**Ward delivery cart: product brief**

**Who and why**
- Nurses on infection wards enter rooms many times a day only to hand over meals, drinks and medicine.
- They need a small wheeled cart robot with shelves, steered from an ordinary phone outside the room.
- Ten carts a year. The hospital's technicians look after them with hand tools.

**Load**
- 3 kg in all, on any one level.
- Meals, drinks and medicine kept apart. Bottles 190 mm tall stand upright; a meal box measures 200 x 150 mm.
- Top level 700 to 850 mm above the floor, within reach from a bed.

**Size and mass**
- At most 450 mm wide, 700 mm long and 950 mm high.
- Below 9 kg empty, so that one person can lift it.

**Driving**
- At least 0.3 m/s, loaded.
- Turns round within a 1 m circle.
- Climbs 5% ramps and crosses door strips 10 mm high.
- Two hours' driving on level floors between charges.

**Safety**
- Anyone beside the cart can stop it by hand, within 0.25 m. If the phone link is lost, it stops within 0.5 m.
- Once stopped, it stays put on a 1 in 12 ramp, yet can be pushed aside by hand.
- It must not tip itself over by backing into a bed rail.

**Ward conditions**
- Indoors, on smooth floors, wiped daily with disinfectant.
- What holds the meal goes through the ward's dishwasher.
- A spilt glass of water must not reach the electrics.

**Later and service**
- A place to clamp a camera or lamp of up to 0.5 kg, at least 600 mm above the floor.
- A failed drive can be changed without taking the shelves apart.

**Maker**
- A general light-engineering firm with metalworking, casting, moulding, woodworking, printing and electronics assembly, and the usual catalogue suppliers.

The designer's answer:

**What the ward asks of the wheels**

I take 8.5 kg for the empty cart, so 11.5 kg or 113 N loaded. A 5% ramp takes 6 N, and I allow 4 N for rolling. Harder cases are the 10 mm strip, turning on the spot, and staying upright with a shelf at 770 mm on a narrow base.

**Four driven wheels and a tail**

Two driven wheels with casters would be simplest. Each wheel would then carry about 46 N, and lifting a 125 mm wheel onto a 10 mm strip takes 46 N x 62.5 mm x sin 33° = 1.57 N m. With four driven wheels each carries about 23 N, and the rear pair pushes the front pair up.

Four wheels alone fail differently. They stand 220 mm apart, and without a tail or ballast the centre of mass lies about 40 mm behind their middle, 70 mm ahead of the rear axle. The empty cart would go over backward at 65 N x 70 / 770 = 6 N. Two casters, with swivels 361 mm behind the middle, cure that.

Six wheels on a rigid frame would not all touch an uneven floor. So each side's two driven wheels hang on a bogie, a right-angled V that rocks at its apex. At worst a caster then lifts. Steering is by running the sides at different speeds, which needs no steering gear.

**How far a bogie may rock**

A 10 mm strip under the front wheels turns the bogie 1.9° against the body; under the rear wheels it turns 3.3° the other way. Solid stops allow 2.5° and 7.5°. The short limit is deliberate: when the body nods onto it, the top shelf's front edge is still 13 mm behind the front axle, so a hand leaning straight down on it cannot tip the cart.

One acetal roller, 24 mm across, inside each V stops both directions. It sits 1.5 mm behind the pivot, which makes the two limits unequal.

**Drives**

Each wheel has its own 12 V, 5 W gearmotor: 150:1, 56 rpm and 0.5 N m. On 125 mm tyres that is 0.37 m/s and 4 x 0.5 / 0.0625 = 32 N, against 10 N for the ramp.

Turning on the spot decides the motor. The wheels scrub sideways, which asks 23 N x 110/214 x 62.5 mm = 0.74 N m times the floor's friction, so the rating serves up to a friction of about 0.7. Smooth PVC tape over the tread helps it slide.

The wheel sits directly on the gearbox shaft through a brass hub. The tread runs 41 mm from the gearbox face, so standing puts 23 N x 41 mm = 0.9 N m on the output bearings. I estimate up to 1.9 N m in a loaded turn, against about 1.2 N m of rating. A wheel shaft in two bearings of its own cures this and must be added, though it costs a housing and a coupling at each corner. Whether they fit behind the wheel, which the width limit lets move another 12 mm outward for them, must be drawn.

**Backing into a rail**

Going forward, a shelf that meets a table unloads the driven wheels, so the push fades by itself. Backing, the load moves onto the driven front wheels and the push stays. With its tail but no ballast, the empty cart would have its centre of mass about 182 mm behind the front axle, or 175 mm once its body has nodded onto the stops, and would tip forward at about 72 N x 175 / 770 = 16 N at the top shelf. So a 1.2 kg steel plate hangs under the rear cross tube, 280 mm behind the front axle. It raises that to (72 x 175 + 12 x 280) / 770 = 21 N, or 19 N at the cart's highest point, 831 mm up. The driver boards hold the motors to 0.34 A while both sides back, which gives 13 N in all. Hardware sets that limit, not firmware. One side backing alone keeps its full current and may push with 2 x 0.55 / 0.0625 = 18 N, too near 19 N, so the gate must lower that too. The blow of meeting a rail at speed is in none of these sums and must be worked out.

**Stopping, then staying or moving**

The stop button, a lost link and a lost supply all drop one relay. The motors brake briefly into a resistor, and then their circuit opens. Holding them shorted would make a stopped cart hard to push aside. Gear drag does the holding: about 0.2 N m a wheel, or 13 N in all, against 113 N / 12 = 9.4 N on the ramp.

The 40 mm button stands behind the tray and is the cart's highest point, at 831 mm.

**Shelf body**

The body is 9 mm plywood, 300 x 250 x 584 mm, painted. Folded aluminium would be lighter, but it wants flanges and riveted corners, and the mass limit does not demand it unless the wheel bearings use up what is left. At ten a year a router cuts every panel without tooling. Shelf ends are cut to 7.5 mm tongues, so variation in the sheet does not spoil their fit.

The levels are the box lid at 312 mm and shelves at 541 and 770 mm, with 220 mm clear under each shelf. With 30 N at mid-span a shelf sags about 0.13 mm (282 mm span, 7 GPa). A bought polypropylene tray on top takes the meal box and lifts off for washing.

**Keeping water out of the box**

The lowest level is also the lid of the electrics. It rests on a closed ledge of beech cleats, which fixes the squeeze of a 3 mm sponge gasket at one third. The gasket runs inside the lid's screws and seams. Gutters under the battery lead to four 5.5 mm drains.

**Frame and bogies**

Frame and legs are 20 x 20 x 1.5 mm 6063 tube, TIG welded. Standing, a leg sees about 23 N x 110 mm / 637 mm³ = 4 MPa, and I estimate about 11 MPa with the side forces of a turn, so strength does not set the wall. Flat pieces are laser-cut 5052, and the ballast is 220 mm of painted 70 x 10 mm flat steel. The fork's pin holes are drilled and the bogie's bush seat is reamed after welding, because heat would pull them out of line.

Each pivot is an 8 mm shoulder screw in two flanged bronze bushes. The motor feet are sintered nylon: one piece forms the plug for the leg, the gearbox saddle and the slot for a hose-clip band, and 40 a year would not repay a mould.

**Power, cables and the mast**

An 11.1 V, 5 Ah pack holds 55 Wh. At about 12 W on level floors that is over four hours; with all motors at their rating (32 W) it is 1.7 hours. Coiled cords follow the rocking bogies. Each carries its own gland, and its plug passes the hole in the box floor and the gland's nut, so a drive comes away with its cord. A 12 mm rod at the rear edge of the middle shelf, with its top at 685 mm, takes later equipment.

**Assembly and service**

Weld and drill the frame and bogies, fit the motors, hang the bogies, then add casters and wheels. The body is glued and screwed on the bench, fitted out and bolted to the frame with four M5 bolts, the rear two of which also carry the ballast plate. Cords are plugged in last and the lid closed. To change a drive, take off the wheel and hub, open four lid screws, unplug the cord and free its gland, and undo the band and plate.

**Check against the brief**

- **Payload, 3 kg on any level:** the shelves meet it; the gearmotor bearings miss their rating in loaded turns.
- **Goods:** met; three levels to keep them apart, 220 mm clear for bottles, and a tray floor of about 236 x 176 mm for the meal box.
- **Top level:** met, 770 mm.
- **Size:** met; 426 mm wide, 831 mm high, and 605 mm long with the casters trailing.
- **Mass:** 8.5 kg estimated, ballast included, but 8.8 kg by the model's volumes and rough densities. That leaves less than 0.5 kg, and perhaps less than 0.2 kg, for all the wheel bearings, housings and couplings; to be weighed.
- **Speed:** met by calculation, 0.37 m/s, and 0.34 m/s on a half-empty pack; to be tested on a nearly empty one. Below about 9.8 V it misses 0.3 m/s, so the controller must call for charging by then.
- **Turning circle:** met in size, 0.91 m with a caster swung outward; the drives' ability to turn on ward floors is to be tested.
- **5% ramp:** met by calculation forward, 32 N against 10 N; backward, 13 N against 10 N rests on estimates and is to be tested.
- **10 mm strip:** forward, to be tested. Backward from rest, missed: loaded, the casters alone need about 27 N, and the drives give 13 N. Enough push for that would tip the empty cart at a rail, so a question to the buyer: may it turn round and cross strips forward only?
- **Two hours on level floors:** met by calculation.
- **Stopping:** about 0.13 m by the button and 0.3 m after a lost link, which includes half a second's delay; both to be tested, the second with firmware still to be written.
- **Holding on a ramp, pushing aside, backing into a rail:** all rest on estimated gear drag and motor torque, with 13 N of push in backing, once the gate also covers one side backing alone, against 19 N to tip; to be tested on the first cart. Pushing aside is missed for a sideways push high up, which can tip the cart before it slides; the low handle named below is to cure that.
- **Spills and disinfectant:** to be tested. Chipped paint would let water into the plywood.
- **Dishwasher:** met by the tray.
- **Equipment mount:** met, 685 mm; 0.5 kg pulling backward there gives 5 N x 148 mm / 100 mm³ = 7 MPa at the rod's screw hole.
- **Drive change:** met as drawn, since both shelves stay in place; to be shown again with the wheel bearings.

The weakest point besides the bearings is a hand's push. With its wheels blocked, the empty cart tips forward at 21 N at the top shelf, and at 19 N at the highest point, 1.5 times the push in backing. Sideways, blocked or not, it would go over at about 16 N at the top shelf without the ballast and with its running gear 9 mm further in on each side. So rails, legs, wheels and casters stand as far out as the side panels let the rails go: with the ballast that gives 84 N x 172 / 770 = 19 N, and 84 N x 162 / 770 = 18 N with one caster swung inward, or 16 N at the highest point. Moving the wheels alone 20 mm outward would do as much, but would put 23 N x 61 mm = 1.4 N m on the gearboxes' output bearings even when standing, above their rating. The driven wheels cannot roll sideways and carry about 64 N of the empty cart, so above a friction of 16 / 64 = 0.25 it tips before it slides. Even a stance of 450 mm would not cure that at 0.7. A low push handle must be drawn and tested, and the buyer asked whether pushing only there will do.

To the buyer: the model that follows has no separate wheel bearings yet. They hold up its release, because it must carry its 3 kg through every turn; so does a hand's sideways push, because the cart could fall on someone.

design.py (build123d, millimetres) builds the pieces and their assembly, and ends with product, the parts list, where each made piece names the folder of its shop programs. Its other words: bodies: what moves as one, the first standing still; joins: how the copies of a body hold; joints: a tree, each at 0 in the pose drawn; stops: copies that meet at the end of a range; rolls: how it runs on the floor; cables: drawn only; order: each copy with the way it comes from, and how far; show: about six seconds of the product at work; along: threaded on before the wire is fixed; carries: the load of its use; yearly: how many are made in a year; spec: the ratings, loads, sizes and flows of such a product; drives: what moves each axis; tools: tool points with their payload; tolerances: datums, sizes and fits that matter, by piece. Part 1 of 2:

FILE: design.py
"""Ward delivery cart robot: a plywood shelf body on two rocking bogies with four driven wheels, and two tail casters.

Forward is -y; left and right are as seen from the front. The origin is on the floor, amid the driven wheels.
"""

import math
from collections import namedtuple

from build123d import *


# ---------------------------------------------------------------- body
ply = 9
body_w, body_d, body_h = 300, 250, 584
body_front, body_z = -71, 224
box_h = 88
shelf_pitch = 229
floor_lift = 5  # the floor is housed above the lower edge of the walls
inner_w = body_w - 2 * ply
body_y, body_back = body_front + body_d / 2, body_front + body_d
floor_z = body_z + floor_lift
floor_top = floor_z + ply
lid_top = body_z + box_h
lid_z = lid_top - ply
shelf_tops = [lid_top + shelf_pitch, lid_top + 2 * shelf_pitch]
tongue, tongue_l, tongue_t, router_r = 3, 200, 7.5, 2.5  # stopped housings; the tongues are cut to thickness, whatever the sheet's
housing_w, housing_l, housing_deep, housing_lead = tongue_t + 0.2, tongue_l + 10, tongue + 0.3, 0.5
back_z = floor_z + tongue_t  # the back stands in a rebate of the floor
back_h = lid_z - back_z
wood_screw_d, wood_screw_l, wood_hole, wood_sink, pilot_d, pilot_deep = 2.5, 20, 2.7, 5, 1.8, 15
shelf_screws = (-85, 0, 85)  # from the middle of the depth
wall_screws = (28, 58)  # above the lower edge of the sides
cleat_screws = (-70, 70)
cleat_w, cleat_h, cross_cleat_w, cross_cleat_h, glue_gap = 24, 18, 15, 12, 0.3  # four cleats make a closed ledge under the lid
cleat_l, cross_cleat_l = body_d - 2 * (ply + glue_gap), inner_w - 2 * (cleat_w + glue_gap)
gasket_w, gasket_t, groove_w, groove_deep, gasket_inset = 4, 3, 4.8, 2, 3.5  # the gasket lies inside the lid's seams, screws and notch
gasket_line = (inner_w - 2 * (cleat_w - gasket_inset), body_d - 2 * (ply + cross_cleat_w - gasket_inset), 4)  # width, depth, corner radius
lid_seam, lid_gap = 2, 1
lid_notch = (20, 14)
lid_screw_in, lid_screw_ys = 10, (-90, 90)
lid_screw_x = inner_w / 2 - lid_screw_in
insert_d, insert_l, insert_hole, insert_hole_deep = 8, 10, 6.5, 13  # DIN 7965 M4
clip_w, clip_t, clip_tail, clip_play, lid_hole = 12, 3.3, 6, 0.4, 5.5
tray_w, tray_d, tray_h, tray_wall, tray_r = 250, 190, 39, 1.2, 12
tray_lip, tray_lip_h, tray_taper = 3.5, 9, 3
tray_y = body_y - 8
slot_l, slot_h, slot_pitch, slot_rise, slot_z = 31, 2.4, 37, 5, 11
tray_feet, tray_foot_d, tray_foot_h = (200, 140), 12, 2
tray_recess = (tray_foot_d + 2, tray_foot_h + 0.5)
lead_in = 0.3
hole = {3: 3.4, 4: 4.5, 5: 5.5, 6: 6.6, 8: 9}  # clearance holes

# ---------------------------------------------------------------- wheels and drives
wheel_d, tyre_w, wheel_x = 125, 58, 184
tape_w, tape_t = 15, 0.3
lug_h, lug_count, lug_root, crown_w = 3, 18, 46, 16
rim_r, rim_w, rim_wall, rim_web_z, rim_web_t = 33, 42, 1.6, -10, 3
hex_af, hex_l, socket_deep = 12, 8, 6  # the 12 mm hexagon of hobby wheels
hub_d, hub_chamfer, hub_gap = 11, 1.5, 1  # gap: to the gearbox's boss, when the shaft's end has bottomed in the bore
flat_screw_z, side_screw_z, hub_thread_deep = 10, 5, 11
gearbox_d, gearbox_l, can_d, can_l = 30, 26, 29, 31
shaft_offset, boss_d, boss_h, shaft_d, shaft_flat, face_circle = 5.5, 10, 2.5, 5, 1.5, 25  # the face of a 30 mm gearbox
shaft_l, flat_l = 15, 10  # the flat ends inside the hub
hub_bore_deep = shaft_l - hub_gap
terminal_r, terminal_l = 9, 4
plate_t, plate_r, plate_span, plate_nose_r, plate_hole = 3.04, 19, 12, 13, 3.2
foot_w, foot_start, foot_end, plug_l, plug_play = 26, 9, 38, 32, 0.3
foot_taper_at, foot_top_w = 26, 21
bridge_at, bridge_r, bridge_screw_y, bridge_hole = 19, 12, 6, 3.6  # the plate floats until the band has seated the gearbox
plug_screws = (47, 62)  # from the motor's axis, on the underside of the leg
tapping_pilot = 2.3
band_w, band_t = 12, 0.7
tie_w, tie_t, tie_tail, tie_x, tie_head_angle = 2.5, 1, 72, 103, 45
cord_d, coil_d = 3.5, 16

# ---------------------------------------------------------------- bogies and frame
tube, tube_wall = 20, 1.5
leg_x, leg_angle, leg_reach = 130, 45, 161  # the rails above just clear the side panels; reach: from the pivot to the motor's axis
# A bogie rocks freely between solid stops. The nod (front wheel up, or body forward) is short, so that the top shelf's edge stays behind the front axle;
# the rise (rear wheel up) lets it cross a sill of 20 with the casters on the floor. The pivot and its stop are under the box
bogie_nod, bogie_rise = 2.5, 7.5
lean = math.sin(math.radians(leg_angle))
axle_y = (leg_reach - shaft_offset) * lean
axle_z = wheel_d / 2
pivot_z = axle_z + (leg_reach + shaft_offset) * lean
leg_end = leg_reach - foot_end
face_x = leg_x + foot_w / 2
hub_x = face_x + boss_h + hub_gap
hub_l = wheel_x + rim_web_z - hub_x
pin_d, pin_l, pin_thread, pin_thread_l, pin_head_d, pin_head_h = 8, 25, 6, 11, 13, 5.5  # shoulder screw ISO 7379
pin_under, pin_hole, pin_thread_hole = 0.03, pin_d + 0.1, pin_thread + 0.2
bush_bore, bush_d, bush_grip, bush_l, flange_d, flange_t = pin_d + 0.03, 10, 0.04, 8, 14, 1
cheek_t, cheek_w, cheek_tip_r, cheek_play = 2.28, 50, 10, 0.4
cheek_gap = tube + 2 * flange_t + cheek_play
limit_d, limit_bore, limit_l = 24, pin_hole, 22  # the stop inside the V
limit_reach = (tube + limit_d) / 2 / math.sin(math.radians(leg_angle - (bogie_rise + bogie_nod) / 2))
limit_y, limit_drop = (limit_reach * f(math.radians((bogie_rise - bogie_nod) / 2)) for f in (math.sin, math.cos))
rail_z = floor_z - tube / 2
rail_front, knee_y, strut_angle = body_front + ply + 1, 196, 45
cross_l = 2 * leg_x - tube
cross_ys, tail_tube_at, floor_bolt_x = (70, 145), 115, 93
crush_d, crush_wall, crush_hole, crush_l = 8, 1, 8.2, tube - tube_wall
caster_y, caster_h, caster_trail, caster_d, caster_w, caster_axle = 361, 93, 38, 66, 22, 6  # its height leaves a hexagon of 8 for a spanner
caster_turns = (-102, 168)  # where each wheel points from its swivel
pad_t, pad_w, pad_l = 4.76, 40, 60
strut_l = (rail_z - caster_h - pad_t) / math.sin(math.radians(strut_angle))
ballast_l, ballast_w, ballast_t = 220, 70, 10  # under the rear cross tube, on the floor's rear bolts

# ---------------------------------------------------------------- mast
mast_d, mast_top = 12, 685
mast_y = body_back - 1 - mast_d / 2
mast_l = mast_top - lid_z  # it stands on the back wall, outside the gasket
shelf_notch, shelf_screw_l = (mast_d + 2, body_back - mast_y + mast_d / 2), 25  # one screw holds it to the middle shelf
block_w, block_h, block_d, block_nose_w, block_z = 40, 19, 16, 16, 317
block_y = body_back + 1
bracket_w, bracket_h, bracket_flange, bracket_bolt_x, bracket_bolt_z, block_screw_y = 32, 50, 18, 11, 280, body_back + 13  # behind the box

battery_l, battery_w, battery_h, battery_y, battery_sink = 112, 68, 20, 112, 2
strap_w, strap_t, strap_foot, strap_bolt_x = 30, cheek_t, 21, 71
cushion_l, cushion_t, cushion_squeeze = 100, 8, 2.6  # soft polyurethane, about 20 kPa as squeezed
strap_h = battery_h - battery_sink + cushion_t - cushion_squeeze
gutter_l, gutter_w, gutter_deep, gutter_pitch = 132, 8, 4, 40  # they cross the pocket below the battery, and drain beyond its ends
drain_x, drain_d = (gutter_l - gutter_w) / 2, 5.5
pcb_t, standoff_h, pcb_inset, pcb_hole = 1.6, 10, 4, 3.2
controller_size, controller_y, driver_size, driver_x, driver_y = (100, 84), 5, (50, 46), 85, 12
pcb_z = floor_top + standoff_h
pcb_top = pcb_z + pcb_t
# The middle of each connector's pin row and its turn, on its board
power_socket_at, stop_socket_at, charge_socket_at = (-14, -35, 0), (-9, -23, 180), (27, -36, 0)
link_sockets_at = [(-38, 7, 90), (38, 7, -90)]
driver_link_at = (-17, 0, 90)
motor_sockets_at = [(17, -9, 90), (17, 9, 90)]
# The shroud's sizes, the height of the mated plug, and the row of square posts with their holes in the board
Header = namedtuple("Header", "length width height top ways pitch post hole")
vh3 = Header(13.7, 9.5, 9.7, 16.5, 3, 3.96, 1.14, 1.7)  # JST VH
xh2 = Header(7.4, 5.8, 7, 9.8, 2, 2.5, 0.64, 1)  # JST XH
xh3 = xh2._replace(length=9.9, ways=3, hole=0.95)
xh7 = xh3._replace(length=19.9, ways=7)
post_tail, peg_hole, peg_at = 3.5, 1.45, (-1.5, 3.4)  # a VH header's peg, from its first post
xt_at, xt_w, xt_h, xt_l, xt_grip, xt_pitch, xt_pin, xt_cup = (-95, 108), 15.5, 8.1, 16, 8, 7.2, 3.5, 4  # XT60; the place is its socket's mouth
gland_x, gland_ys, gland_hole, gland_thread, gland_h = 81, (-26, 47), 12.2, 15, 22  # M12 x 1.5; the hole and the lock nut pass an XH plug
switch_at, switch_hole, switch_pocket = (-37, -51), 6.2, (18, 4)
fuse_x, fuse_hole, charge_x, charge_hole, stop_gland_x = -66, 12.2, 66, 16.2, 104  # in the back wall
service_z, service_pocket = 268, (34, 5)
# The stop button stands on the top shelf behind the tray, as the cart's highest point, where a hand reaches it from every side
stop_x, stop_y, stop_hole, stop_key_w, stop_key_reach, stop_h = 100, 167, 22.3, 3.2, 13, 27  # panel hole and key notch IEC 60947-5-1
pod_w, pod_d, pod_h, pod_wall, pod_r, pod_gap = 56, 46, 34, 2.5, 4, 0.5
pod_screw_x, pod_boss_d, pod_pilot_deep, pod_sink = 22.5, 8, 10, (6.5, 2.5)
trunking, trunking_wall = 10, 1  # on the right side's rear edge, from the lid's level to the housing
trunking_x, trunking_y = (body_w - ply) / 2, body_back + trunking / 2
tab_t, tab_w, tab_l, tab_grip, receptacle_l, receptacle_gap = 0.8, 2.8, 6, 0.06, 14, 0.5  # quick-connect tabs DIN 46244

sides = (-1, 1)
corners = [(s, e) for e in sides for s in sides]  # side and end: left front, right front, left rear, right rear
low = (Align.CENTER, Align.CENTER, Align.MIN)
high = (Align.CENTER, Align.CENTER, Align.MAX)


def pcb_holes(size):
    return [(s * (size[0] / 2 - pcb_inset), e * (size[1] / 2 - pcb_inset)) for s, e in corners]


board_middles = [(0, controller_y, controller_size), *((s * driver_x, driver_y, driver_size) for s in sides)]
standoffs = [(x + u, y + v) for x, y, size in board_middles for u, v in pcb_holes(size)]
floor_bolts = [(s * floor_bolt_x, y) for y in cross_ys for s in sides]
gutters = [(0, battery_y + e * gutter_pitch / 2) for e in sides]
drains = [(s * drain_x, y) for _, y in gutters for s in sides]
strap_bolts = [(s * strap_bolt_x, battery_y) for s in sides]
glands = [(s * gland_x, y) for y in gland_ys for s in sides]
socket_tie_holes = [(xt_at[0] + s * (xt_w + tie_t) / 2, xt_at[1] + xt_l / 2) for s in sides]
lid_screws = [(s * lid_screw_x, body_y + y) for y in lid_screw_ys for s in sides]
tray_recesses = [(s * tray_feet[0] / 2, tray_y - body_y + e * tray_feet[1] / 2) for s, e in corners]
pod_screws = [(stop_x + s * pod_screw_x, stop_y - body_y) for s in sides]
# On a side panel: height above its lower edge, and distance from the middle of its depth
housings = [floor_lift + tongue_t - housing_w / 2, *(top - body_z - ply + housing_w / 2 for top in shelf_tops)]
side_screws = [
    *((top - body_z - ply / 2, y) for top in (floor_top, *shelf_tops) for y in shelf_screws),
    *((h, e * (body_d - ply) / 2) for e in sides for h in wall_screws),
    *((lid_z - body_z - cleat_h / 2, y) for y in cleat_screws),
]


# ---------------------------------------------------------------- shared features
def tongued(y0, y1, front_tongue=False):
    """Corners (x, y, radius) of a board between the sides, anticlockwise, with a tongue for each housing."""
    x, t = inner_w / 2, tongue_l / 2
    right = [(x, y0, 0), (x, -t, router_r), (x + tongue, -t, 0), (x + tongue, t, 0), (x, t, router_r), (x, y1, 0)]
    front = [(-t, y0, router_r), (-t, y0 - tongue, 0), (t, y0 - tongue, 0), (t, y0, router_r)] if front_tongue else []
    return right + [(-u, v, r) for u, v, r in reversed(right)] + front


def box_corners(w, y0, y1, r=0):
    return [(w / 2, y0, r), (w / 2, y1, r), (-w / 2, y1, r), (-w / 2, y0, r)]


def notched(points, w, deep):
    """The same corners with the mast's notch in the rear edge."""
    y = max(p[1] for p in points)
    k = [p[1] for p in points].index(y) + 1
    half = [(w / 2, y, 0), (w / 2, y - deep, router_r)]
    return [*points[:k], *half, *((-u, v, r) for u, v, r in reversed(half)), *points[k:]]


def outline(points):
    """A sketch through corners (x, y, radius)."""
    with BuildSketch() as plan:
        Polygon(*[p[:2] for p in points], align=None)
        for x, y, r in points:
            if r:
                fillet(plan.vertices().sort_by_distance((x, y, 0))[0], r)
    return plan.sketch


def belt(r0, r1, span):
    """The outline of a belt round a circle r0 at the origin and a circle r1 at x = span."""
    sin = (r0 - r1) / span
    cos = math.sqrt(1 - sin**2)
    a, b = (r0 * sin, r0 * cos), (span + r1 * sin, r1 * cos)
    with BuildSketch() as plan:
        with BuildLine():
            ThreePointArc(a, (-r0, 0), (a[0], -a[1]))
            Line((a[0], -a[1]), (b[0], -b[1]))
            ThreePointArc((b[0], -b[1]), (span + r1, 0), b)
            Line(b, a)
        make_face()
    return plan.sketch


def drill(at, along, d, deep):
    """Takes a hole out of the part being built."""
    with Locations(Plane(at, z_dir=along)):
        Cylinder(d / 2, deep, align=low, mode=Mode.SUBTRACT)


def edge_pilots(x, ys):
    for s in sides:
        for y in ys:
            drill((s * x, y, ply / 2), (-s, 0, 0), pilot_d, pilot_deep)


def rebates(places):
    """Takes the board being built down to a tongue's thickness; each place is (x, y, length along x, width along y)."""
    for x, y, length, width in places:
        with Locations((x, y, tongue_t)):
            Box(length, width, ply, align=low, mode=Mode.SUBTRACT)


def housing(at, length, width):
    """Sinks a stopped housing with a lead-in into the upper face of the board being built."""
    with BuildSketch(Plane((*at, ply))) as groove:
        RectangleRounded(length, width, router_r)
    extrude(groove.sketch, amount=-housing_deep, mode=Mode.SUBTRACT)
    with BuildSketch(Plane((*at, ply))) as mouth:
        RectangleRounded(length + 2 * housing_lead, width + 2 * housing_lead, router_r + housing_lead)
    extrude(mouth.sketch, amount=-housing_lead, taper=45, mode=Mode.SUBTRACT)


def gasket_band(w):
    """A band of this width along the gasket's line."""
    x, y, r = gasket_line
    with BuildSketch() as plan:
        with Locations((0, body_y)):
            RectangleRounded(x + w, y + w, r + w / 2)
            RectangleRounded(x - w, y - w, r - w / 2, mode=Mode.SUBTRACT)
    return plan.sketch


def square_tube(start, end, start_mitre=0, end_mitre=0):
    """20 x 20 x 1.5 tube along x."""
    a, b = (tube / 2 * math.tan(math.radians(m)) for m in (start_mitre, end_mitre))
    with BuildPart() as part:
        with BuildSketch():
            Polygon((start - a, -tube / 2), (end - b, -tube / 2), (end + b, tube / 2), (start + a, tube / 2), align=None)
        extrude(amount=tube / 2, both=True)
        with BuildSketch(Plane.YZ.offset(start - tube)):
            Rectangle(tube - 2 * tube_wall, tube - 2 * tube_wall)
        extrude(amount=end - start + 2 * tube, mode=Mode.SUBTRACT)
    return part.part


def turned(*profile):
    """A solid of revolution about z through (radius, z)."""
    with BuildPart() as part:
        with BuildSketch(Plane.XZ):
            Polygon(*profile, align=None)
        revolve(axis=Axis.Z)
    return part.part


def hexagon(af, z0, z1, mode=Mode.ADD):
    with BuildSketch(Plane.XY.offset(z0)) as plan:
        RegularPolygon(af / 2, 6, major_radius=False)
    extrude(plan.sketch, amount=z1 - z0, mode=mode)


def flat_piece(points, t, holes=()):
    """A plate through corners (x, y, radius), with holes (x, y, d)."""
    with BuildPart() as part:
        extrude(outline(points), amount=t)
        for x, y, d in holes:
            drill((x, y, 0), (0, 0, 1), d, t)
    return part.part


# ---------------------------------------------------------------- body pieces
side_outline = [(body_h, -body_d / 2, 0), (body_h, body_d / 2, 0), (0, body_d / 2, 0), (0, -body_d / 2, 0)]
shelf_outline = tongued(-body_d / 2, body_d / 2)
rebate_w = 2 * tongue
shelf_rebates = [(s * (inner_w + rebate_w) / 2, 0, rebate_w, housing_l + rebate_w) for s in sides]
floor_rebates = [
    *((x, body_y, length, width) for x, _, length, width in shelf_rebates),
    (0, body_front + ply - rebate_w / 2, housing_l + rebate_w, rebate_w),
    (0, body_back - ply / 2 + 0.2, inner_w + 2 * rebate_w, ply + 0.4),
]
floor_outline = [(x, y + body_y, r) for x, y, r in tongued(ply - body_d / 2, body_d / 2, front_tongue=True)]
front_outline = box_corners(inner_w, 0, box_h)
back_outline = box_corners(inner_w, 0, back_h)
lid_outline = notched(box_corners(inner_w - 2 * lid_seam, body_front + ply + lid_gap, body_back), *lid_notch)
floor_holes = [
    *((x, y, hole[3]) for x, y in standoffs + socket_tie_holes),
    *((x, y, hole[4]) for x, y in strap_bolts),
    *((x, y, drain_d) for x, y in drains),
    *((x, y, hole[5]) for x, y in floor_bolts),
    (*switch_at, switch_hole),
    *((x, y, gland_hole) for x, y in glands),
]
service_holes = [(x, service_z - back_z, d) for x, d in ((fuse_x, fuse_hole), (charge_x, charge_hole))]
back_holes = [*((s * bracket_bolt_x, bracket_bolt_z - back_z, hole[4]) for s in sides), *service_holes, (stop_gland_x, service_z - back_z, gland_hole)]
back_pockets = [(x, y) for x, y, _ in service_holes]
back_screws = [body_z + h - back_z for h in wall_screws]
shelf_pilot_at = (0, body_d / 2 - shelf_notch[1], ply / 2)
battery_pocket = (battery_l + 1, battery_w + 1, 5)


def make_side_panel():
    """Lies with its inner face up and its height along x; it is the same on both sides."""
    with BuildPart() as part:
        extrude(outline(side_outline), amount=ply)
        for h in housings:
            housing((h, 0), housing_w, housing_l)
        with Locations(*[Plane((h, y, 0), z_dir=(0, 0, -1)) for h, y in side_screws]):
            CounterSinkHole(wood_hole / 2, wood_sink / 2, ply, 90)
    return part.part


def make_middle_shelf():
    with BuildPart() as part:
        extrude(outline(notched(shelf_outline, *shelf_notch)), amount=ply)
        rebates(shelf_rebates)
        edge_pilots(inner_w / 2 + tongue, shelf_screws)
        drill(shelf_pilot_at, (0, -1, 0), pilot_d, pilot_deep)
    return part.part


def make_top_shelf():
    with BuildPart() as part:
        extrude(outline(shelf_outline), amount=ply)
        rebates(shelf_rebates)
        edge_pilots(inner_w / 2 + tongue, shelf_screws)
        with Locations(*[(x, y, ply) for x, y in tray_recesses]):
            Hole(tray_recess[0] / 2, tray_recess[1])
        with Locations(*[Plane((x, y, 0), z_dir=(0, 0, -1)) for x, y in pod_screws]):
            CounterBoreHole(hole[3] / 2, pod_sink[0] / 2, pod_sink[1], ply)
    return part.part


def make_box_floor():
    with BuildPart() as part:
        add(flat_piece(floor_outline, ply, floor_holes))
        rebates(floor_rebates)
        with BuildSketch(Plane.XY.offset(ply)):
            with Locations((0, battery_y)):
                RectangleRounded(*battery_pocket)
        extrude(amount=-battery_sink, mode=Mode.SUBTRACT)
        with BuildSketch(Plane.XY.offset(ply)):
            with Locations(*gutters):
                RectangleRounded(gutter_l, gutter_w, router_r)
        extrude(amount=-gutter_deep, mode=Mode.SUBTRACT)
        drill((*switch_at, ply), (0, 0, -1), *switch_pocket)
        edge_pilots(inner_w / 2 + tongue, [body_y + y for y in shelf_screws])
    return part.part


def make_box_front():
    with BuildPart() as part:
        extrude(outline(front_outline), amount=ply)
        housing((0, housings[0]), housing_l, housing_w)
        edge_pilots(inner_w / 2, wall_screws)
    return part.part


def make_box_back():
    with BuildPart() as part:
        add(flat_piece(back_outline, ply, back_holes))
        for x, y in back_pockets:
            drill((x, y, ply), (0, 0, -1), *service_pocket)
        edge_pilots(inner_w / 2, back_screws)
    return part.part


def make_lid():
    """Lies with its underside and the gasket's groove up."""
    with BuildPart() as part:
        add(flat_piece(lid_outline, ply, [(x, y, lid_hole) for x, y in lid_screws]))
        extrude(Plane.XY.offset(ply) * gasket_band(groove_w), amount=-groove_deep, mode=Mode.SUBTRACT)
    return part.part


def make_lid_gasket():
    """The lid bears on the cleats, and squeezes it by a third."""
    with BuildPart() as part:
        extrude(gasket_band(gasket_w), amount=-gasket_t)
    return part.part


def make_cross_cleat():
    with BuildPart() as part:
        Box(cross_cleat_l, cross_cleat_w, cross_cleat_h)
    return part.part


def make_lid_cleat():
    """Along x, with its +y face on the side panel."""
    with BuildPart() as part:
        Box(cleat_l, cleat_w, cleat_h)
        for x in lid_screw_ys:
            drill((x, cleat_w / 2 - lid_screw_in, cleat_h / 2), (0, 0, -1), insert_hole, insert_hole_deep)
        for x in cleat_screws:
            drill((x, cleat_w / 2, 0), (0, -1, 0), pilot_d, pilot_deep)
    return part.part


def make_lid_clip():
    """Spreads a lid screw's load; its lip drops into the seam and centres the lid."""
    reach = lid_screw_in - clip_play
    with BuildPart() as part:
        extrude(outline([(reach, -clip_w / 2, 0), (reach, clip_w / 2, 0), (-clip_tail, clip_w / 2, 3), (-clip_tail, -clip_w / 2, 3)]), amount=clip_t)
        with Locations((reach, 0, 0)):
            Box(lid_seam - 2 * clip_play, clip_w, 3, align=(Align.MAX, Align.CENTER, Align.MAX))
        with Locations((0, 0, clip_t)):
            CounterSinkHole(hole[4] / 2, 4.5, clip_t, 90)
    return part.part


def make_tray():
    """A moulded basket with a turned-down rim."""
    w, d, r = tray_w - 2 * tray_lip, tray_d - 2 * tray_lip, tray_r - tray_lip
    foot = tray_h * math.tan(math.radians(tray_taper))
    with BuildPart() as part:
        with BuildSketch():
            RectangleRounded(w - 2 * foot, d - 2 * foot, r - foot)
        extrude(amount=tray_h, taper=-tray_taper)
        with BuildSketch(Plane.XY.offset(tray_h)):
            RectangleRounded(tray_w, tray_d, tray_r)
        extrude(amount=-tray_wall)
        with BuildSketch(Plane.XY.offset(tray_h)):
            RectangleRounded(tray_w, tray_d, tray_r)
            RectangleRounded(tray_w - 2 * tray_wall, tray_d - 2 * tray_wall, tray_r - tray_wall, mode=Mode.SUBTRACT)
        extrude(amount=-tray_lip_h)
        with BuildSketch(Plane.XY.offset(tray_h)):
            RectangleRounded(w - 2 * tray_wall, d - 2 * tray_wall, r - tray_wall)
        extrude(amount=tray_wall - tray_h, taper=tray_taper, mode=Mode.SUBTRACT)
        fillet(part.edges().group_by(Axis.Z)[-1], tray_wall)
        for plane, columns in ((Plane.XZ, 6), (Plane.YZ, 4)):
            with BuildSketch(plane):
                with Locations((0, slot_z + 1.5 * slot_rise)):
                    with GridLocations(slot_pitch, slot_rise, columns, 4):
                        SlotOverall(slot_l, slot_h)
            extrude(amount=tray_w / 2, both=True, mode=Mode.SUBTRACT)
        with GridLocations(*tray_feet, 2, 2):
            Cylinder(tray_foot_d / 2, tray_foot_h, align=high)
    return part.part


# ---------------------------------------------------------------- frame and bogie pieces
cheek_top = rail_z - tube / 2 - pivot_z
cheek_half = [(cheek_tip_r, -limit_drop - cheek_tip_r, 8), (cheek_w / 2, cheek_top - 12, 10), (cheek_w / 2, cheek_top, 0)]
cheek_outline = [*cheek_half, *((-u, v, r) for u, v, r in reversed(cheek_half))]
pin_holes = [(0, 0), (limit_y, -limit_drop)]  # behind and below the pivot
bridge_outline = box_corners(cheek_gap, -cheek_w / 2, cheek_w / 2)
pad_outline = [(pad_w / 2, -pad_l, 3), (pad_w / 2, pad_w / 2, 12), (-pad_w / 2, pad_w / 2, 12), (-pad_w / 2, -pad_l, 3)]
pad_holes = [(0, 0, hole[8])]
cross_bolts = [(s * floor_bolt_x, 0) for s in sides]
ballast_outline = box_corners(ballast_l, -tube / 2, ballast_w - tube / 2, 3)
vent_d = 3.2
leg_screws = [leg_reach - s for s in plug_screws]


def make_side_rail():
    return square_tube(rail_front, knee_y, 0, strut_angle / 2)


def make_tail_strut():
    return square_tube(0, strut_l, -strut_angle / 2, 90 - strut_angle)


def make_cross_tube():
    with BuildPart() as part:
        add(square_tube(-cross_l / 2, cross_l / 2))
        for x, y in cross_bolts:
            drill((x, y, -tube / 2), (0, 0, 1), hole[5], tube)
            drill((x, y, 0), (0, 0, 1), crush_hole, tube)
    return part.part


def make_crush_sleeve():
    """Stands on a tube's far wall, flush with the near one, and bears the bolt's pull."""
    with BuildPart() as part:
        Cylinder(crush_d / 2, crush_l, align=high)
        Hole(crush_d / 2 - crush_wall)
    return part.part


def make_tail_tube():
    with BuildPart() as part:
        add(square_tube(-cross_l / 2, cross_l / 2))
        drill((0, 0, -tube / 2), (0, 0, 1), vent_d, tube)
    return part.part


def make_caster_pad():
    return flat_piece(pad_outline, pad_t, pad_holes)


def make_ballast_plate():
    """Reaches backward from the rear cross tube, so that the empty cart is harder to tip."""
    return flat_piece(ballast_outline, ballast_t, [(x, y, hole[5]) for x, y in cross_bolts])


def make_cheek_bridge():
    """Lies under the rail; its width sets the gap between the cheeks."""
    return flat_piece(bridge_outline, pad_t)


def pivot_cheek(d):
    return flat_piece(cheek_outline, cheek_t, [(x, y, d) for x, y in pin_holes])


def make_outer_cheek():
    """The pins' shoulders pass through it."""
    return pivot_cheek(pin_hole)


def make_inner_cheek():
    """The nuts clamp it against the pins' shoulders."""
    return pivot_cheek(pin_thread_hole)


def make_apex_block():
    """Both legs are welded to it, and it seats the bushes over their whole length."""
    with BuildPart() as part:
        Box(tube, tube, tube)
        with Locations(*[Plane((0, 0, s * tube / 2), z_dir=(0, 0, s)) for s in sides]):
            CounterSinkHole(bush_d / 2, bush_d / 2 + lead_in, tube / 2, 90)
    return part.part


def make_leg():
    """From the apex block down to the foot, with the pivot at x = 0; -y is the inside of the V."""
    with BuildPart() as part:
        add(square_tube(tube / 2, leg_end))
        for x in leg_screws:
            drill((x, -tube / 2, 0), (0, 1, 0), plate_hole, tube / 2)
    return part.part


def make_pivot_bush():
    """Pressed into the apex block up to its flange, which stands on z = 0; the flange's chamfer leads it in between the cheeks."""
    r, bore, rim, c = (bush_d + bush_grip) / 2, bush_bore / 2, flange_d / 2, lead_in
    return turned((bore + c, flange_t), (bore, flange_t - c), (bore, -bush_l), (r - c, -bush_l), (r, c - bush_l), (r, 0), (rim, 0), (rim, flange_t - 2 * c), (rim - 2 * c, flange_t))


def make_pivot_pin():
    """Its shoulder ends at z = 0, and the thread points to -z."""
    r, t, top = (pin_d - pin_under) / 2, pin_thread / 2, pin_l + pin_head_h
    with BuildPart() as part:
        add(turned((0, -pin_thread_l), (t - 0.6, -pin_thread_l), (t, 0.6 - pin_thread_l), (t, 0), (r - 0.2, 0), (r, 0.2), (r, pin_l), (pin_head_d / 2, pin_l), (pin_head_d / 2, top - 0.5), (pin_head_d / 2 - 0.5, top), (0, top)))
        hexagon(4, top - 3.3, top, Mode.SUBTRACT)
    return part.part


def make_bogie_stop():
    """A solid roller on the second pin; a leg meets it with its whole width."""
    with BuildPart() as part:
        Cylinder(limit_d / 2, limit_l)
        Hole(limit_bore / 2)
        chamfer(part.edges().filter_by(GeomType.CIRCLE), lead_in)
    return part.part


# ---------------------------------------------------------------- drive pieces
face_holes = [(face_circle / 2 * math.cos(math.radians(a)), face_circle / 2 * math.sin(math.radians(a))) for a in range(0, 360, 60)]
gearbox_holes = face_holes[1::2]
bridge_screws = [(bridge_at, s * bridge_screw_y) for s in sides]
plate_holes = [*((x, y, plate_hole) for x, y in face_holes), *((x, y, bridge_hole) for x, y in bridge_screws)]


def make_motor_foot():
    """The motor's axis is z, and the leg runs along x. It is the same at all four corners."""
    plug = tube - 2 * tube_wall - plug_play
    with BuildPart() as part:
        with Locations((foot_start, 0, 0)):
            Box(foot_end - foot_start, foot_w, foot_w, align=(Align.MIN, Align.CENTER, Align.CENTER))
        chamfer(part.edges().filter_by(Axis.X), 0.8)
        with BuildSketch(Plane.XZ):
            Polygon((foot_taper_at, foot_w / 2), (foot_end, foot_top_w / 2), (foot_end, foot_w / 2), align=None)
            mirror(about=Plane.XZ)
        extrude(amount=foot_w, both=True, mode=Mode.SUBTRACT)
        with BuildSketch():
            Rectangle(bridge_at + bridge_r + 2.5, 2 * foot_w, align=(Align.MIN, Align.CENTER))
            add(belt(gearbox_d / 2, bridge_r, bridge_at), mode=Mode.SUBTRACT)
        extrude(amount=band_w / 2 + 0.3, both=True, mode=Mode.SUBTRACT)
        Cylinder(gearbox_d / 2, foot_w, mode=Mode.SUBTRACT)
        with BuildSketch(Plane.YZ.offset(foot_end)):
            RectangleRounded(plug, plug, 1)
        extrude(amount=plug_l)
        chamfer(part.edges().group_by(Axis.X)[-1], 0.8)
        for x, y in bridge_screws:
            drill((x, y, -foot_w / 2), (0, 0, 1), tapping_pilot, foot_w)
        for x in plug_screws:
            drill((x, -tube / 2, 0), (0, 1, 0), tapping_pilot, tube)
    return part.part


def make_motor_plate():
    """Six holes round the face, so that it serves either way up."""
    with BuildPart() as part:
        extrude(belt(plate_r, plate_nose_r, plate_span), amount=plate_t)
        drill((0, shaft_offset, 0), (0, 0, 1), boss_d + 0.2, plate_t)
        for x, y, d in plate_holes:
            drill((x, y, 0), (0, 0, 1), d, plate_t)
    return part.part


def make_motor_band():
    """The band of a hose clip, drawn tight round the gearbox and the foot's bridge."""
    with BuildPart() as part:
        extrude(belt(gearbox_d / 2 + band_t, bridge_r + band_t, bridge_at), amount=band_w / 2, both=True)
        extrude(belt(gearbox_d / 2, bridge_r, bridge_at), amount=band_w, both=True, mode=Mode.SUBTRACT)
    return part.part


def make_band_worm():
    """The clip's housing and screw, on the band's straight run inside the V."""
    slope = math.degrees(math.asin((gearbox_d / 2 - bridge_r) / bridge_at))
    with BuildPart() as part:
        with Locations(Rot(0, 0, -slope) * Pos(7, gearbox_d / 2 + band_t + 4.2, 0) * Rot(0, 90, 0)):
            Cylinder(4, 13)
            with Locations((0, -2.1, 0)):
                Box(band_w - 2, 4.2, 13)
            with Locations((0, 0, -6.5)):
                Cylinder(3.3, 4, align=high)
    return part.part


def make_gearbox():
    """Its face is z = 0, and the shaft is offset toward +y."""
    with BuildPart() as part:
        Cylinder(gearbox_d / 2, gearbox_l, align=high)
        chamfer(part.edges().filter_by(GeomType.CIRCLE), 0.4)
        with Locations((0, shaft_offset, 0)):
            Cylinder(boss_d / 2, boss_h, align=low)
        drill((0, shaft_offset, boss_h), (0, 0, -1), shaft_d + 0.05, boss_h + 12)
        for x, y in gearbox_holes:
            drill((x, y, 0), (0, 0, -1), 3, 4)
        with PolarLocations(face_circle / 2, 2, start_angle=28):
            Hole(2, 0.8)
    return part.part


def make_motor_can():
    z = -gearbox_l - can_l
    return turned((0, z), (can_d / 2 - 0.5, z), (can_d / 2, z + 0.5), (can_d / 2, -gearbox_l - 1), (can_d / 2 - 1, -gearbox_l), (0, -gearbox_l))


def make_motor_end_cap():
    """Brush cap with its bearing boss and two solder tags."""
    z = -gearbox_l - can_l
    with BuildPart() as part:
        with Locations((0, 0, z)):
            Cylinder(can_d / 2 - 1.5, 1, align=high)
            Cylinder(5, 3, align=high)
            Cylinder(1.15, 4, align=high)
            with Locations((terminal_r, 0, 0), (-terminal_r, 0, 0)):
                Box(0.5, 2.8, terminal_l, align=high)
    return part.part


def make_output_shaft():
    with BuildPart() as part:
        with Locations((0, 0, boss_h + shaft_l)):
            Cylinder(shaft_d / 2, shaft_l + boss_h + 11.8, align=high)
            chamfer(part.edges().sort_by(Axis.Z)[-1], 0.6)
            with Locations((0, shaft_flat, 0)):
                Box(shaft_d, shaft_d, flat_l, align=(Align.CENTER, Align.MIN, Align.MAX), mode=Mode.SUBTRACT)
    return part.part


def make_wheel_hub():
    """The shaft's end bottoms in its bore. One set screw bears on the flat and one beside it; the wheel's screw goes into the hexagon's end."""
    with BuildPart() as part:
        Cylinder(hub_d / 2, hub_l - hex_l, align=low)
        chamfer(part.edges().sort_by(Axis.Z)[0], hub_chamfer)
        hexagon(hex_af, hub_l - hex_l, hub_l)
        add(turned((0, 0), (hex_af, 0), (hex_af, hub_l - hex_af / 2 - 0.2), (hex_af / 2 - 0.2, hub_l), (0, hub_l)), mode=Mode.INTERSECT)
        with Locations(Plane(origin=(0, 0, 0), z_dir=(0, 0, -1))):
            CounterSinkHole(shaft_d / 2, shaft_d / 2 + lead_in, hub_bore_deep, 90)
        drill((0, 0, 0), (0, 0, 1), 3.3, hub_l)
        drill((0, 0, hub_l), (0, 0, -1), 4, hub_thread_deep)
        drill((0, 0, flat_screw_z), (0, 1, 0), 3, hub_d)
        drill((0, 0, side_screw_z), (1, 0, 0), 3, hub_d)
    return part.part


def make_wheel_rim():
    """z points outward from the middle of the tyre."""
    z, inner, web = rim_w / 2, rim_r - rim_wall, rim_web_z + rim_web_t
    with BuildPart() as part:
        add(turned((inner, -z - 2), (rim_r + 3, -z - 2), (rim_r + 3, -z), (rim_r, -z), (rim_r, z), (rim_r + 3, z), (rim_r + 3, z + 2), (inner, z + 2)))
        dish = turned((hole[4] / 2, rim_web_z - socket_deep), (10, rim_web_z - socket_deep), (10, web), (12, 8), (rim_r - 1, 15), (rim_r - 1, 18), (10, 11), (7.5, 11), (7.5, web), (hole[4] / 2, web))
        with BuildPart():
            add(dish)
            with BuildSketch():
                with PolarLocations(22, 6):
                    Trapezoid(17, 14, 65, rotation=90)
                fillet(vertices(), 2.5)
            extrude(amount=z, mode=Mode.SUBTRACT)
        hexagon(hex_af + 0.1, rim_web_z - socket_deep, rim_web_z, Mode.SUBTRACT)
    return part.part


def tyre_section(r, half, bead):
    """From the rim over sidewalls and round shoulders to a crown of radius r."""
    side = [(r, half, half - crown_w / 2), (rim_r + 6, half, 0), (rim_r + 3, bead, 0), (rim_r, bead, 0)]
    return Plane.XZ * outline(side + [(u, -v, corner) for u, v, corner in reversed(side)])


tread_r = wheel_d / 2 - tape_t


def make_tyre_insert():
    with BuildPart() as part:
        revolve(tyre_section(tread_r - lug_h - 2, tyre_w / 2 - 4.5, rim_w / 2 - 3.5), axis=Axis.Z)
    return part.part


def make_tyre():
    """Staggered chevron lugs and shoulder blocks on each side of a centre rib."""
    shapes = [[(-6, 3), (2, 3), (10, 12), (8, 16), (-1, 16), (-1, 11)], [(-8, 19), (3, 19), (6, 24), (4, 33), (-5, 33), (-5, 25)]]
    with BuildPart() as part:
        for s in sides:
            with BuildSketch(*[Plane.YZ.rotated((0, 0, (k + s / 4 + 0.4) * 360 / lug_count)).offset(lug_root) for k in range(lug_count)]):
                for shape in shapes:
                    Polygon(*[(u, s * v) for u, v in shape[::s]], align=None)
        extrude(amount=tread_r - lug_root + 1)
        revolve(tyre_section(tread_r, tyre_w / 2, rim_w / 2), axis=Axis.Z, mode=Mode.INTERSECT)
        revolve(tyre_section(tread_r - lug_h, tyre_w / 2 - 2.5, rim_w / 2), axis=Axis.Z)
        Cylinder(tread_r, 3)
        Hole(rim_r)
        add(make_tyre_insert(), mode=Mode.SUBTRACT)
    return part.part


def make_tread_tape():
    """Smooth tape over the crown lets the tyre scrub in a skid turn."""
    return turned((tread_r, -tape_w / 2), (wheel_d / 2, -tape_w / 2), (wheel_d / 2, tape_w / 2), (tread_r, tape_w / 2))


cord_lift = can_d / 2 + cord_d / 2 + 0.1


def make_cable_tie():
    """Round the can and the cord, which lies on +x; its tail is left uncut."""
    with BuildPart() as part:
        extrude(belt(can_d / 2 + tie_t, cord_d / 2 + 0.3 + tie_t, cord_lift), amount=tie_w / 2, both=True)
        with Locations(Rot(0, 0, tie_head_angle) * Pos(can_d / 2, 0, 0)):
            Box(4.5, 4.5, 4.5, align=(Align.MIN, Align.CENTER, Align.CENTER))
            Box(tie_tail, tie_t, tie_w, align=(Align.MIN, Align.CENTER, Align.CENTER))
        extrude(belt(can_d / 2, cord_d / 2 + 0.3, cord_lift), amount=5, both=True, mode=Mode.SUBTRACT)
    return part.part


# ---------------------------------------------------------------- casters, about the swivel, with the floor at z = 0
crown_z, fork_t = caster_d + 4, 2
fork_gap = caster_w + 3


def make_caster_stem():
    """Kingpin with the upper and lower race, and the M8 stem."""
    with BuildPart() as part:
        add(turned((0, crown_z + 1), (10, crown_z + 1), (10, crown_z + 2.9), (6, crown_z + 2.9), (6, crown_z + 10.05), (20, crown_z + 10.05), (20, crown_z + 12), (15, crown_z + 15), (0, crown_z + 15)))
        hexagon(17, crown_z + 15, caster_h)
        with Locations((0, 0, caster_h)):
            Cylinder(4, 18, align=low)
    return part.part


def make_caster_fork():
    x, z = caster_trail, caster_d / 2
    cheek = [(x, z - 10, 4), (x + 11, z - 5, 4), (x + 4, crown_z + fork_t, 0), (-17, crown_z + fork_t, 0), (-14, crown_z - 14, 8), (x - 13, z + 3, 8), (x - 10, z - 5, 4)]
    with BuildPart() as part:
        extrude(Plane.XZ * outline(cheek), amount=fork_gap / 2 + fork_t, both=True)
        with Locations((0, 0, crown_z)):
            Box(150, fork_gap, crown_z, align=high, mode=Mode.SUBTRACT)
        add(turned((0, crown_z), (21, crown_z), (21, crown_z + 6), (18, crown_z + 10), (0, crown_z + 10)))
        drill((0, 0, crown_z), (0, 0, 1), 21, 3)
        drill((0, 0, crown_z), (0, 0, 1), 12.1, 10)
        with Locations(Pos(x, 0, z) * Rot(90, 0, 0)):
            Cylinder(caster_axle / 2, fork_gap + 2 * fork_t)
            for s in sides:
                with Locations((0, 0, s * (fork_gap / 2 + fork_t + 1))):
                    Cylinder(5, 2)
    return part.part


def make_caster_wheel():
    """Wheel centre with its two thread guards."""
    r, z, bore = caster_d / 2 - 5, fork_gap / 2 - 0.2, caster_axle / 2 + 0.05
    half = [(bore, z), (8, z), (r - 4, z - 0.8), (r, caster_w / 2)]
    return turned(*[(u, -v) for u, v in half], *reversed(half))


def make_caster_tread():
    with BuildPart() as part:
        Cylinder(caster_d / 2, caster_w)
        fillet(part.edges().filter_by(GeomType.CIRCLE), 4)
        Hole(caster_d / 2 - 5)
    return part.part


# ---------------------------------------------------------------- mast pieces
mast_screw_z, shelf_screw_z = block_z + block_h / 2 - lid_z, shelf_tops[0] - ply / 2 - lid_z
mast_side_thread = (7.7, 9)  # tapped and drilled depth


def make_mast():
    with BuildPart() as part:
        Cylinder(mast_d / 2, mast_l, align=low)
        drill((0, mast_d / 2, mast_screw_z), (0, -1, 0), 4, mast_side_thread[0])
        drill((0, mast_d / 2, mast_screw_z), (0, -1, 0), 3.3, mast_side_thread[1])
        with Locations(Plane((0, mast_d / 2, shelf_screw_z), z_dir=(0, 1, 0))):
            CounterSinkHole(wood_hole / 2, wood_sink / 2, mast_d, 90)
    return part.part


def make_mast_block():
    """About the mast's axis; its nose reaches over the lid's notch and cradles the mast."""
    front = block_y - mast_y
    with BuildPart() as part:
        with BuildSketch():
            add(outline(box_corners(block_w, front, front + block_d, 2)))
            add(outline(box_corners(block_nose_w, 2, front + 1)))
            Circle(mast_d / 2, mode=Mode.SUBTRACT)
        extrude(amount=block_h)
        drill((0, 0, block_h / 2), (0, 1, 0), hole[4], front + block_d)
        for s in sides:
            drill((s * bracket_bolt_x, block_screw_y - mast_y, 0), (0, 0, 1), tapping_pilot, 14)
    return part.part


def bent_strip(middle, t, width):
    """A strip along the middle line (u, v), bent to an inside radius of its thickness; its width lies along z."""
    with BuildPart() as part:
        with BuildSketch():
            with BuildLine():
                FilletPolyline(*middle, radius=1.5 * t)
            trace(line_width=t)
        extrude(amount=width / 2, both=True)
    return part.part


def make_mast_bracket():
    """The leg hangs down -y on the face x = 0, and the flange's top is y = 0."""
    with BuildPart() as part:
        add(bent_strip([(cheek_t / 2, -bracket_h), (cheek_t / 2, -cheek_t / 2), (bracket_flange, -cheek_t / 2)], cheek_t, bracket_w))
        for s in sides:
            drill((0, bracket_bolt_z - block_z, s * bracket_bolt_x), (1, 0, 0), hole[4], cheek_t)
            drill((block_screw_y - body_back, 0, s * bracket_bolt_x), (0, -1, 0), plate_hole, cheek_t)
    return part.part


# ---------------------------------------------------------------- electric pieces
strap_x = battery_l / 2 + 1.5


def make_battery():
    """3S2P pack of 18650 cells in shrink sleeve, with its protection board."""
    with BuildPart() as part:
        with BuildSketch():
            RectangleRounded(battery_l, battery_w, 5)
        extrude(amount=battery_h)
        fillet(part.edges().group_by(Axis.Z)[-1], 3)
    return part.part


def make_battery_strap():
    """A hat section whose feet stand on y = 0."""
    x, foot, top = strap_x + strap_t / 2, strap_t / 2, strap_h + strap_t / 2
    half = [(strap_x + strap_foot, foot), (x, foot), (x, top)]
    with BuildPart() as part:
        add(bent_strip([*((-u, v) for u, v in half), *reversed(half)], strap_t, strap_w))
        for s in sides:
            drill((s * strap_bolt_x, 0, 0), (0, 1, 0), hole[4], strap_t)
    return part.part


cushion_outline = box_corners(cushion_l, -strap_w / 2, strap_w / 2, 2)


def make_battery_cushion():
    return flat_piece(cushion_outline, cushion_t)


def posts(header):
    return [(header.pitch * (k - (header.ways - 1) / 2), 0) for k in range(header.ways)]


def pcb(size, *headers):
    """With the holes of its headers, each (place, header)."""
    with BuildPart() as part:
        add(flat_piece(box_corners(size[0], -size[1] / 2, size[1] / 2), pcb_t, [(x, y, pcb_hole) for x, y in pcb_holes(size)]))
        for (x, y, turn), header in headers:
            with Locations(Pos(x, y) * Rot(0, 0, turn)):
                with Locations(*posts(header)):
                    Hole(header.hole / 2)
                if header.pitch == vh3.pitch:
                    with Locations(Vector(posts(header)[0]) + Vector(peg_at)):
                        Hole(peg_hole / 2)
    return part.part


def make_controller_board():
    return pcb(controller_size, (power_socket_at, vh3), (stop_socket_at, xh2), (charge_socket_at, xh3), *((at, xh7) for at in link_sockets_at))


def make_driver_board():
    return pcb(driver_size, (driver_link_at, xh7), *((at, xh2) for at in motor_sockets_at))


def post(header):
    with BuildPart() as part:
        with Locations((0, 0, -post_tail)):
            Box(header.post, header.post, post_tail + header.height - 1, align=low)
    return part.part


def socket(header):
    """The shroud, with a keyway and a window for the plug's catch."""
    length, width, height = header[:3]
    with BuildPart() as part:
        Box(length, width, height, align=low)
        with Locations((0, 0, 2)):
            Box(length - 1.6, width - 1.6, height, align=low, mode=Mode.SUBTRACT)
            with Locations((0, -width / 2, 0)):
                Box(1.4, 2, height, align=low, mode=Mode.SUBTRACT)
        with Locations((0, width / 2, height - 3)):
            Box(2.6, 2, 1.6, mode=Mode.SUBTRACT)
        with Locations(*posts(header)):
            Box(header.post, header.post, height, align=low, mode=Mode.SUBTRACT)
    return part.part


def plug(header):
    length, width, height, top = header[:4]
    with BuildPart() as part:
        with Locations((0, 0, 2)):
            Box(length - 1.8, width - 1.8, top - 2, align=low)
            with Locations((0, 1 - width / 2, 0)):
                Box(1.1, 1.6, top - 2, align=low)
        with BuildSketch(Plane.YZ):
            Polygon((width / 2 - 1, height - 3.7), (width / 2 - 0.45, height - 2.3), (width / 2 - 1, height - 2.3), align=None)
        extrude(amount=1, both=True)
        with Locations(*posts(header)):
            Box(header.post, header.post, height, align=low, mode=Mode.SUBTRACT)
    return part.part


switch_panel = ply - switch_pocket[1]
switch_body_h, switch_tab_x = 10, 2.4


def make_main_switch():
    """Miniature toggle switch with a long bush; the bush points down from z = 0."""
    with BuildPart() as part:
        Box(13, 8, switch_body_h, align=low)
        with Locations(*[(s * switch_tab_x, 0, switch_body_h) for s in sides]):
            Box(tab_t, tab_w, tab_l, align=low)
        Cylinder(3, 10, align=high)
        Cylinder(1.5, 29, align=high)
        fillet(part.edges().sort_by(Axis.Z)[0], 1)
    return part.part


def make_switch_boot():
    """Half boot with a moulded-in nut, on the underside of the floor; the lever's tip stands out of it."""
    with BuildPart() as part:
        add(turned((0, 0), (4.9, 0), (4.9, -15), (2.6, -18), (0, -18)))
        hexagon(10, -4, 0)
        drill((0, 0, 0), (0, 0, -1), 6, 6)
        drill((0, 0, 0), (0, 0, -1), 3, 19)
    return part.part


service_panel = ply - service_pocket[1]
fuse_l, fuse_tab_x, charge_l, stop_l = 25, 3, 12, 30  # behind the panel's outer face


def make_fuse_holder():
    """Panel holder for a 5 x 20 fuse; its cap is outside, above z = 0."""
    with BuildPart() as part:
        add(turned((0, 10), (5.5, 10), (6, 2.5), (7.5, 2.5), (7.5, 0), (6, 0), (6, -11), (4.8, -11), (4.8, -fuse_l), (0, -fuse_l)))
        with Locations(*[(s * fuse_tab_x, 0, -fuse_l) for s in sides]):
            Box(tab_t, tab_w, tab_l, align=high)
    return part.part


def make_tab_receptacle():
    """Fully insulated; its mouth is z = 0."""
    with BuildPart() as part:
        Box(3.6, 5.4, receptacle_l, align=low)
        chamfer(part.edges().filter_by(Axis.Z), 0.8)
        Box(tab_t - tab_grip, tab_w, tab_l, align=low, mode=Mode.SUBTRACT)
    return part.part

def make_charge_socket():
    """M12 A-coded: a keyway, and three contacts sunk in the insulator. Its leads and their plug pass the wall's hole and the nut."""
    with BuildPart() as part:
        add(turned((0, -charge_l), (8, -charge_l), (8, 0), (7.5, 0), (7.5, 13), (5.5, 13), (5.5, 5), (4, 5), (4, 12), (0, 12)))
        hexagon(19, 0, 3)
        with Locations((0, 0, 12)):
            with PolarLocations(2.5, 3, start_angle=135, angular_range=270):
                Hole(0.6, 7)
            with Locations((0, 4, 0)):
                Hole(0.8, 7)
    return part.part


def make_stop_button():
    """Its key stops it turning when the mushroom is twisted free. The cores go sideways into screw terminals at its lower end."""
    with BuildPart() as part:
        add(turned((0, -stop_l), (10, -stop_l), (10, -14), (11, -14), (11, 0), (15, 0), (15, 3), (12, 5), (12, 10), (8.1, 10), (8.1, 8), (9.6, 8), (9.6, 6), (0, 6)))
        Box(stop_key_w - 0.3, stop_key_reach - 0.3, 2.5, align=(Align.CENTER, Align.MIN, Align.MAX))
    return part.part


def make_stop_mushroom():
    # Its collar is held under the bezel's lip; its travel, latch and spring are not drawn
    with BuildPart() as part:
        add(turned((0, 6), (9.5, 6), (9.5, 8), (8, 8), (8, 15), (20, 17), (20, stop_h), (0, stop_h)))
        fillet(part.edges().filter_by(GeomType.CIRCLE).sort_by(Axis.Z)[-1], 6)
    return part.part


def pod_plan(inset):
    """About the button's axis; an ear reaches behind the side panel and over the trunking."""
    x, y, r = pod_w / 2 - inset, pod_d / 2 - inset, pod_r - inset
    ear_x, ear_y = trunking_x + trunking / 2 - stop_x - inset, body_back + pod_gap - stop_y + inset
    return outline([(x, -y, r), (x, ear_y, 1 + inset), (ear_x, ear_y, r), (ear_x, y, r), (-x, y, r), (-x, -y, r)])


def make_stop_housing():
    """A hood that stands on the top shelf; behind the shelf's edge it is open below, for the cord and to drain."""
    bosses = [(s * pod_screw_x, 0) for s in sides]
    with BuildPart() as part:
        extrude(pod_plan(0), amount=pod_h)
        chamfer(part.edges().group_by(Axis.Z)[-1], 0.8)
        with BuildSketch():
            add(pod_plan(pod_wall))
            with Locations(*bosses):
                Circle(pod_boss_d / 2, mode=Mode.SUBTRACT)
        extrude(amount=pod_h - service_panel, mode=Mode.SUBTRACT)
        with BuildSketch(Plane.XY.offset(pod_h)):
            Circle(stop_hole / 2)
            Rectangle(stop_key_w, stop_key_reach, align=(Align.CENTER, Align.MIN))
        extrude(amount=-service_panel, mode=Mode.SUBTRACT)
        for x, y in bosses:
            drill((x, y, 0), (0, 0, 1), tapping_pilot, pod_pilot_deep)
    return part.part


def make_cord_trunking():
    """Its base and its snap-on cover are drawn as one."""
    with BuildPart() as part:
        with BuildSketch():
            RectangleRounded(trunking, trunking, trunking_wall)
            Rectangle(trunking - 2 * trunking_wall, trunking - 2 * trunking_wall, mode=Mode.SUBTRACT)
        extrude(amount=shelf_tops[1] - lid_top)
    return part.part


def make_cord_gland():
    """Long-threaded, with its dome nut drawn down on the cord. It is put on the cord before the plug is, and comes off with the cord."""
    with BuildPart() as part:
        add(turned((0, -gland_thread), (6, -gland_thread), (6, 16), (7.5, 16), (7.5, 18), (5.5, gland_h), (0, gland_h)))
        hexagon(15, 0, 3.5)
        hexagon(15, 5.5, 16)
        drill((0, 0, -gland_thread), (0, 0, 1), 7, gland_thread + 10)
        drill((0, 0, 0), (0, 0, 1), cord_d + 0.1, gland_h)
    return part.part


xt_pins = [(s * xt_pitch / 2, 0) for s in sides]


def xt_section(inset):
    """Two corners are cut off, so that it mates one way only."""
    x, y, c = xt_w / 2 - inset, xt_h / 2 - inset, 2.4 - inset / 2
    return outline([(x, -y, 0), (x, y, 0), (c - x, y, 0), (-x, y - c, 0), (-x, c - y, 0), (c - x, -y, 0)])


def make_battery_socket():
    """The harness's half; its mouth is z = 0, and it opens toward +z."""
    with BuildPart() as part:
        extrude(xt_section(0), amount=-xt_l)
        extrude(xt_section(0.9), amount=-xt_grip, mode=Mode.SUBTRACT)
        with Locations(*xt_pins):
            Hole(xt_pin / 2)
    return part.part


def make_battery_contact():
    with BuildPart() as part:
        with Locations((0, 0, -1)):
            Cylinder(xt_pin / 2, xt_l + xt_cup - 1, align=high)
    return part.part


def make_battery_plug():
    with BuildPart() as part:
        extrude(xt_section(0), amount=xt_grip)
        extrude(xt_section(1), amount=0.3 - xt_grip)
        with Locations(*xt_pins):
            Hole(xt_pin / 2, xt_grip)
    return part.part


def make_socket_tie():
    """Over the battery's socket and through the floor, with its head below."""
    with BuildPart() as part:
        extrude(outline(box_corners(xt_w + 2 * tie_t, -ply - tie_t, xt_h + tie_t, tie_t)), amount=tie_w / 2, both=True)
        extrude(outline(box_corners(xt_w, -ply, xt_h)), amount=tie_w, both=True, mode=Mode.SUBTRACT)
        with Locations((0, -ply, 0)):
            Box(4.5, 4.5, 4.5, align=(Align.CENTER, Align.MAX, Align.CENTER))
    return part.part


# ---------------------------------------------------------------- standard parts
button_heads = {3: (5.7, 1.65, 2), 4: (7.6, 2.2, 2.5), 5: (9.5, 2.75, 3)}  # ISO 7380: across, high, key
lock_nuts = {4: (7, 3.2, 5), 5: (8, 4.7, 6.2), 6: (10, 5.2, 7), 8: (13, 6.8, 9.2)}  # ISO 10511: flats, hexagon, height
washers = {3: (3.2, 7, 0.5), 4: (4.3, 9, 0.8), 8: (8.4, 16, 1.6)}  # ISO 7089: bore, outside, thickness
large_washers = {4: (4.3, 12, 1), 5: (5.3, 15, 1.2)}  # ISO 7093, on plywood and printed plastic


def button_screw(d, length):
    across, height, key = button_heads[d]
    with BuildPart() as part:
        with BuildSketch(Plane.XZ):
            with BuildLine():
                Polyline((across / 4.5, height), (0, height), (0, -length), (0.4 * d, -length), (d / 2, d / 10 - length), (d / 2, 0), (across / 2, 0), (across / 2, 0.15 * height))
                RadiusArc((across / 2, 0.15 * height), (across / 4.5, height), -0.6 * across)
            make_face()
        revolve(axis=Axis.Z)
        hexagon(key, 0.35 * height, height, Mode.SUBTRACT)
    return part.part


def cross_recess(z, size):
    with Locations((0, 0, z)):
        Box(size, size / 5, size / 2.5, align=high, mode=Mode.SUBTRACT)
        Box(size / 5, size, size / 2.5, align=high, mode=Mode.SUBTRACT)


def wood_screw(length):
    r = wood_screw_d / 2
    with BuildPart() as part:
        add(turned((0, -length), (0.1, -length), (r, 3 - length), (r, -r), (wood_sink / 2, 0), (0, 0)))
        cross_recess(0, 2.4)
    return part.part


def make_tapping_screw():
    with BuildPart() as part:
        add(turned((0, -13), (0.3, -13), (1.45, -10.7), (1.45, 0), (2.75, 0), (2.75, 1.4), (1.8, 2.4), (0, 2.4)))
        cross_recess(2.4, 3)
    return part.part


def make_lid_screw():
    with BuildPart() as part:
        add(turned((0, -20), (1.6, -20), (2, -19.6), (2, -2.48), (4.48, 0), (0, 0)))
        hexagon(2.5, -1.8, 0, Mode.SUBTRACT)
    return part.part


def set_screw(length):
    with BuildPart() as part:
        add(turned((0, -length), (1.15, -length), (1.5, 0.35 - length), (1.5, 0), (0, 0)))
        hexagon(1.5, -1.2, 0, Mode.SUBTRACT)
    return part.part


def nut(d, flats, hexagon_h, height=0):
    with BuildPart() as part:
        hexagon(flats, 0, hexagon_h)
        if height:
            add(turned((0, hexagon_h), (0.47 * flats, hexagon_h), (0.4 * flats, height), (0, height)))
        drill((0, 0, 0), (0, 0, 1), d, max(height, hexagon_h))
    return part.part


def washer(bore, outside, t):
    return turned((bore / 2, 0), (outside / 2, 0), (outside / 2, t), (bore / 2, t))


def make_lid_insert():
    return turned((2, 0), (2, -insert_l), (insert_d / 2 - 0.8, -insert_l), (insert_d / 2, 1.5 - insert_l), (insert_d / 2, 0))


# ---------------------------------------------------------------- places
X, Y, Z = Vector(1, 0, 0), Vector(0, 1, 0), Vector(0, 0, 1)


def place(origin, z_dir=Z, x_dir=None):
    return Plane(origin=Vector(origin), x_dir=x_dir, z_dir=z_dir).location


def up_leg(e):
    return Vector(0, -e * lean, lean)


def inside_v(e):
    return Vector(0, -e * lean, -lean)


def motor_point(s, e, x):
    return Vector(s * x, 0, pivot_z) - up_leg(e) * leg_reach


def foot_place(s, e, x=leg_x):
    """x up the leg, y toward the inside of the V."""
    return place(motor_point(s, e, x), X * e, up_leg(e))


def motor_place(s, e):
    return place(motor_point(s, e, face_x), X * s, inside_v(e).cross(X * s))


def axle_place(s, e, x):
    return place((s * x, e * axle_y, axle_z), X * s, inside_v(e).cross(X * s))


def leg_place(s, e):
    return place((s * leg_x, 0, pivot_z), X * e, -up_leg(e))
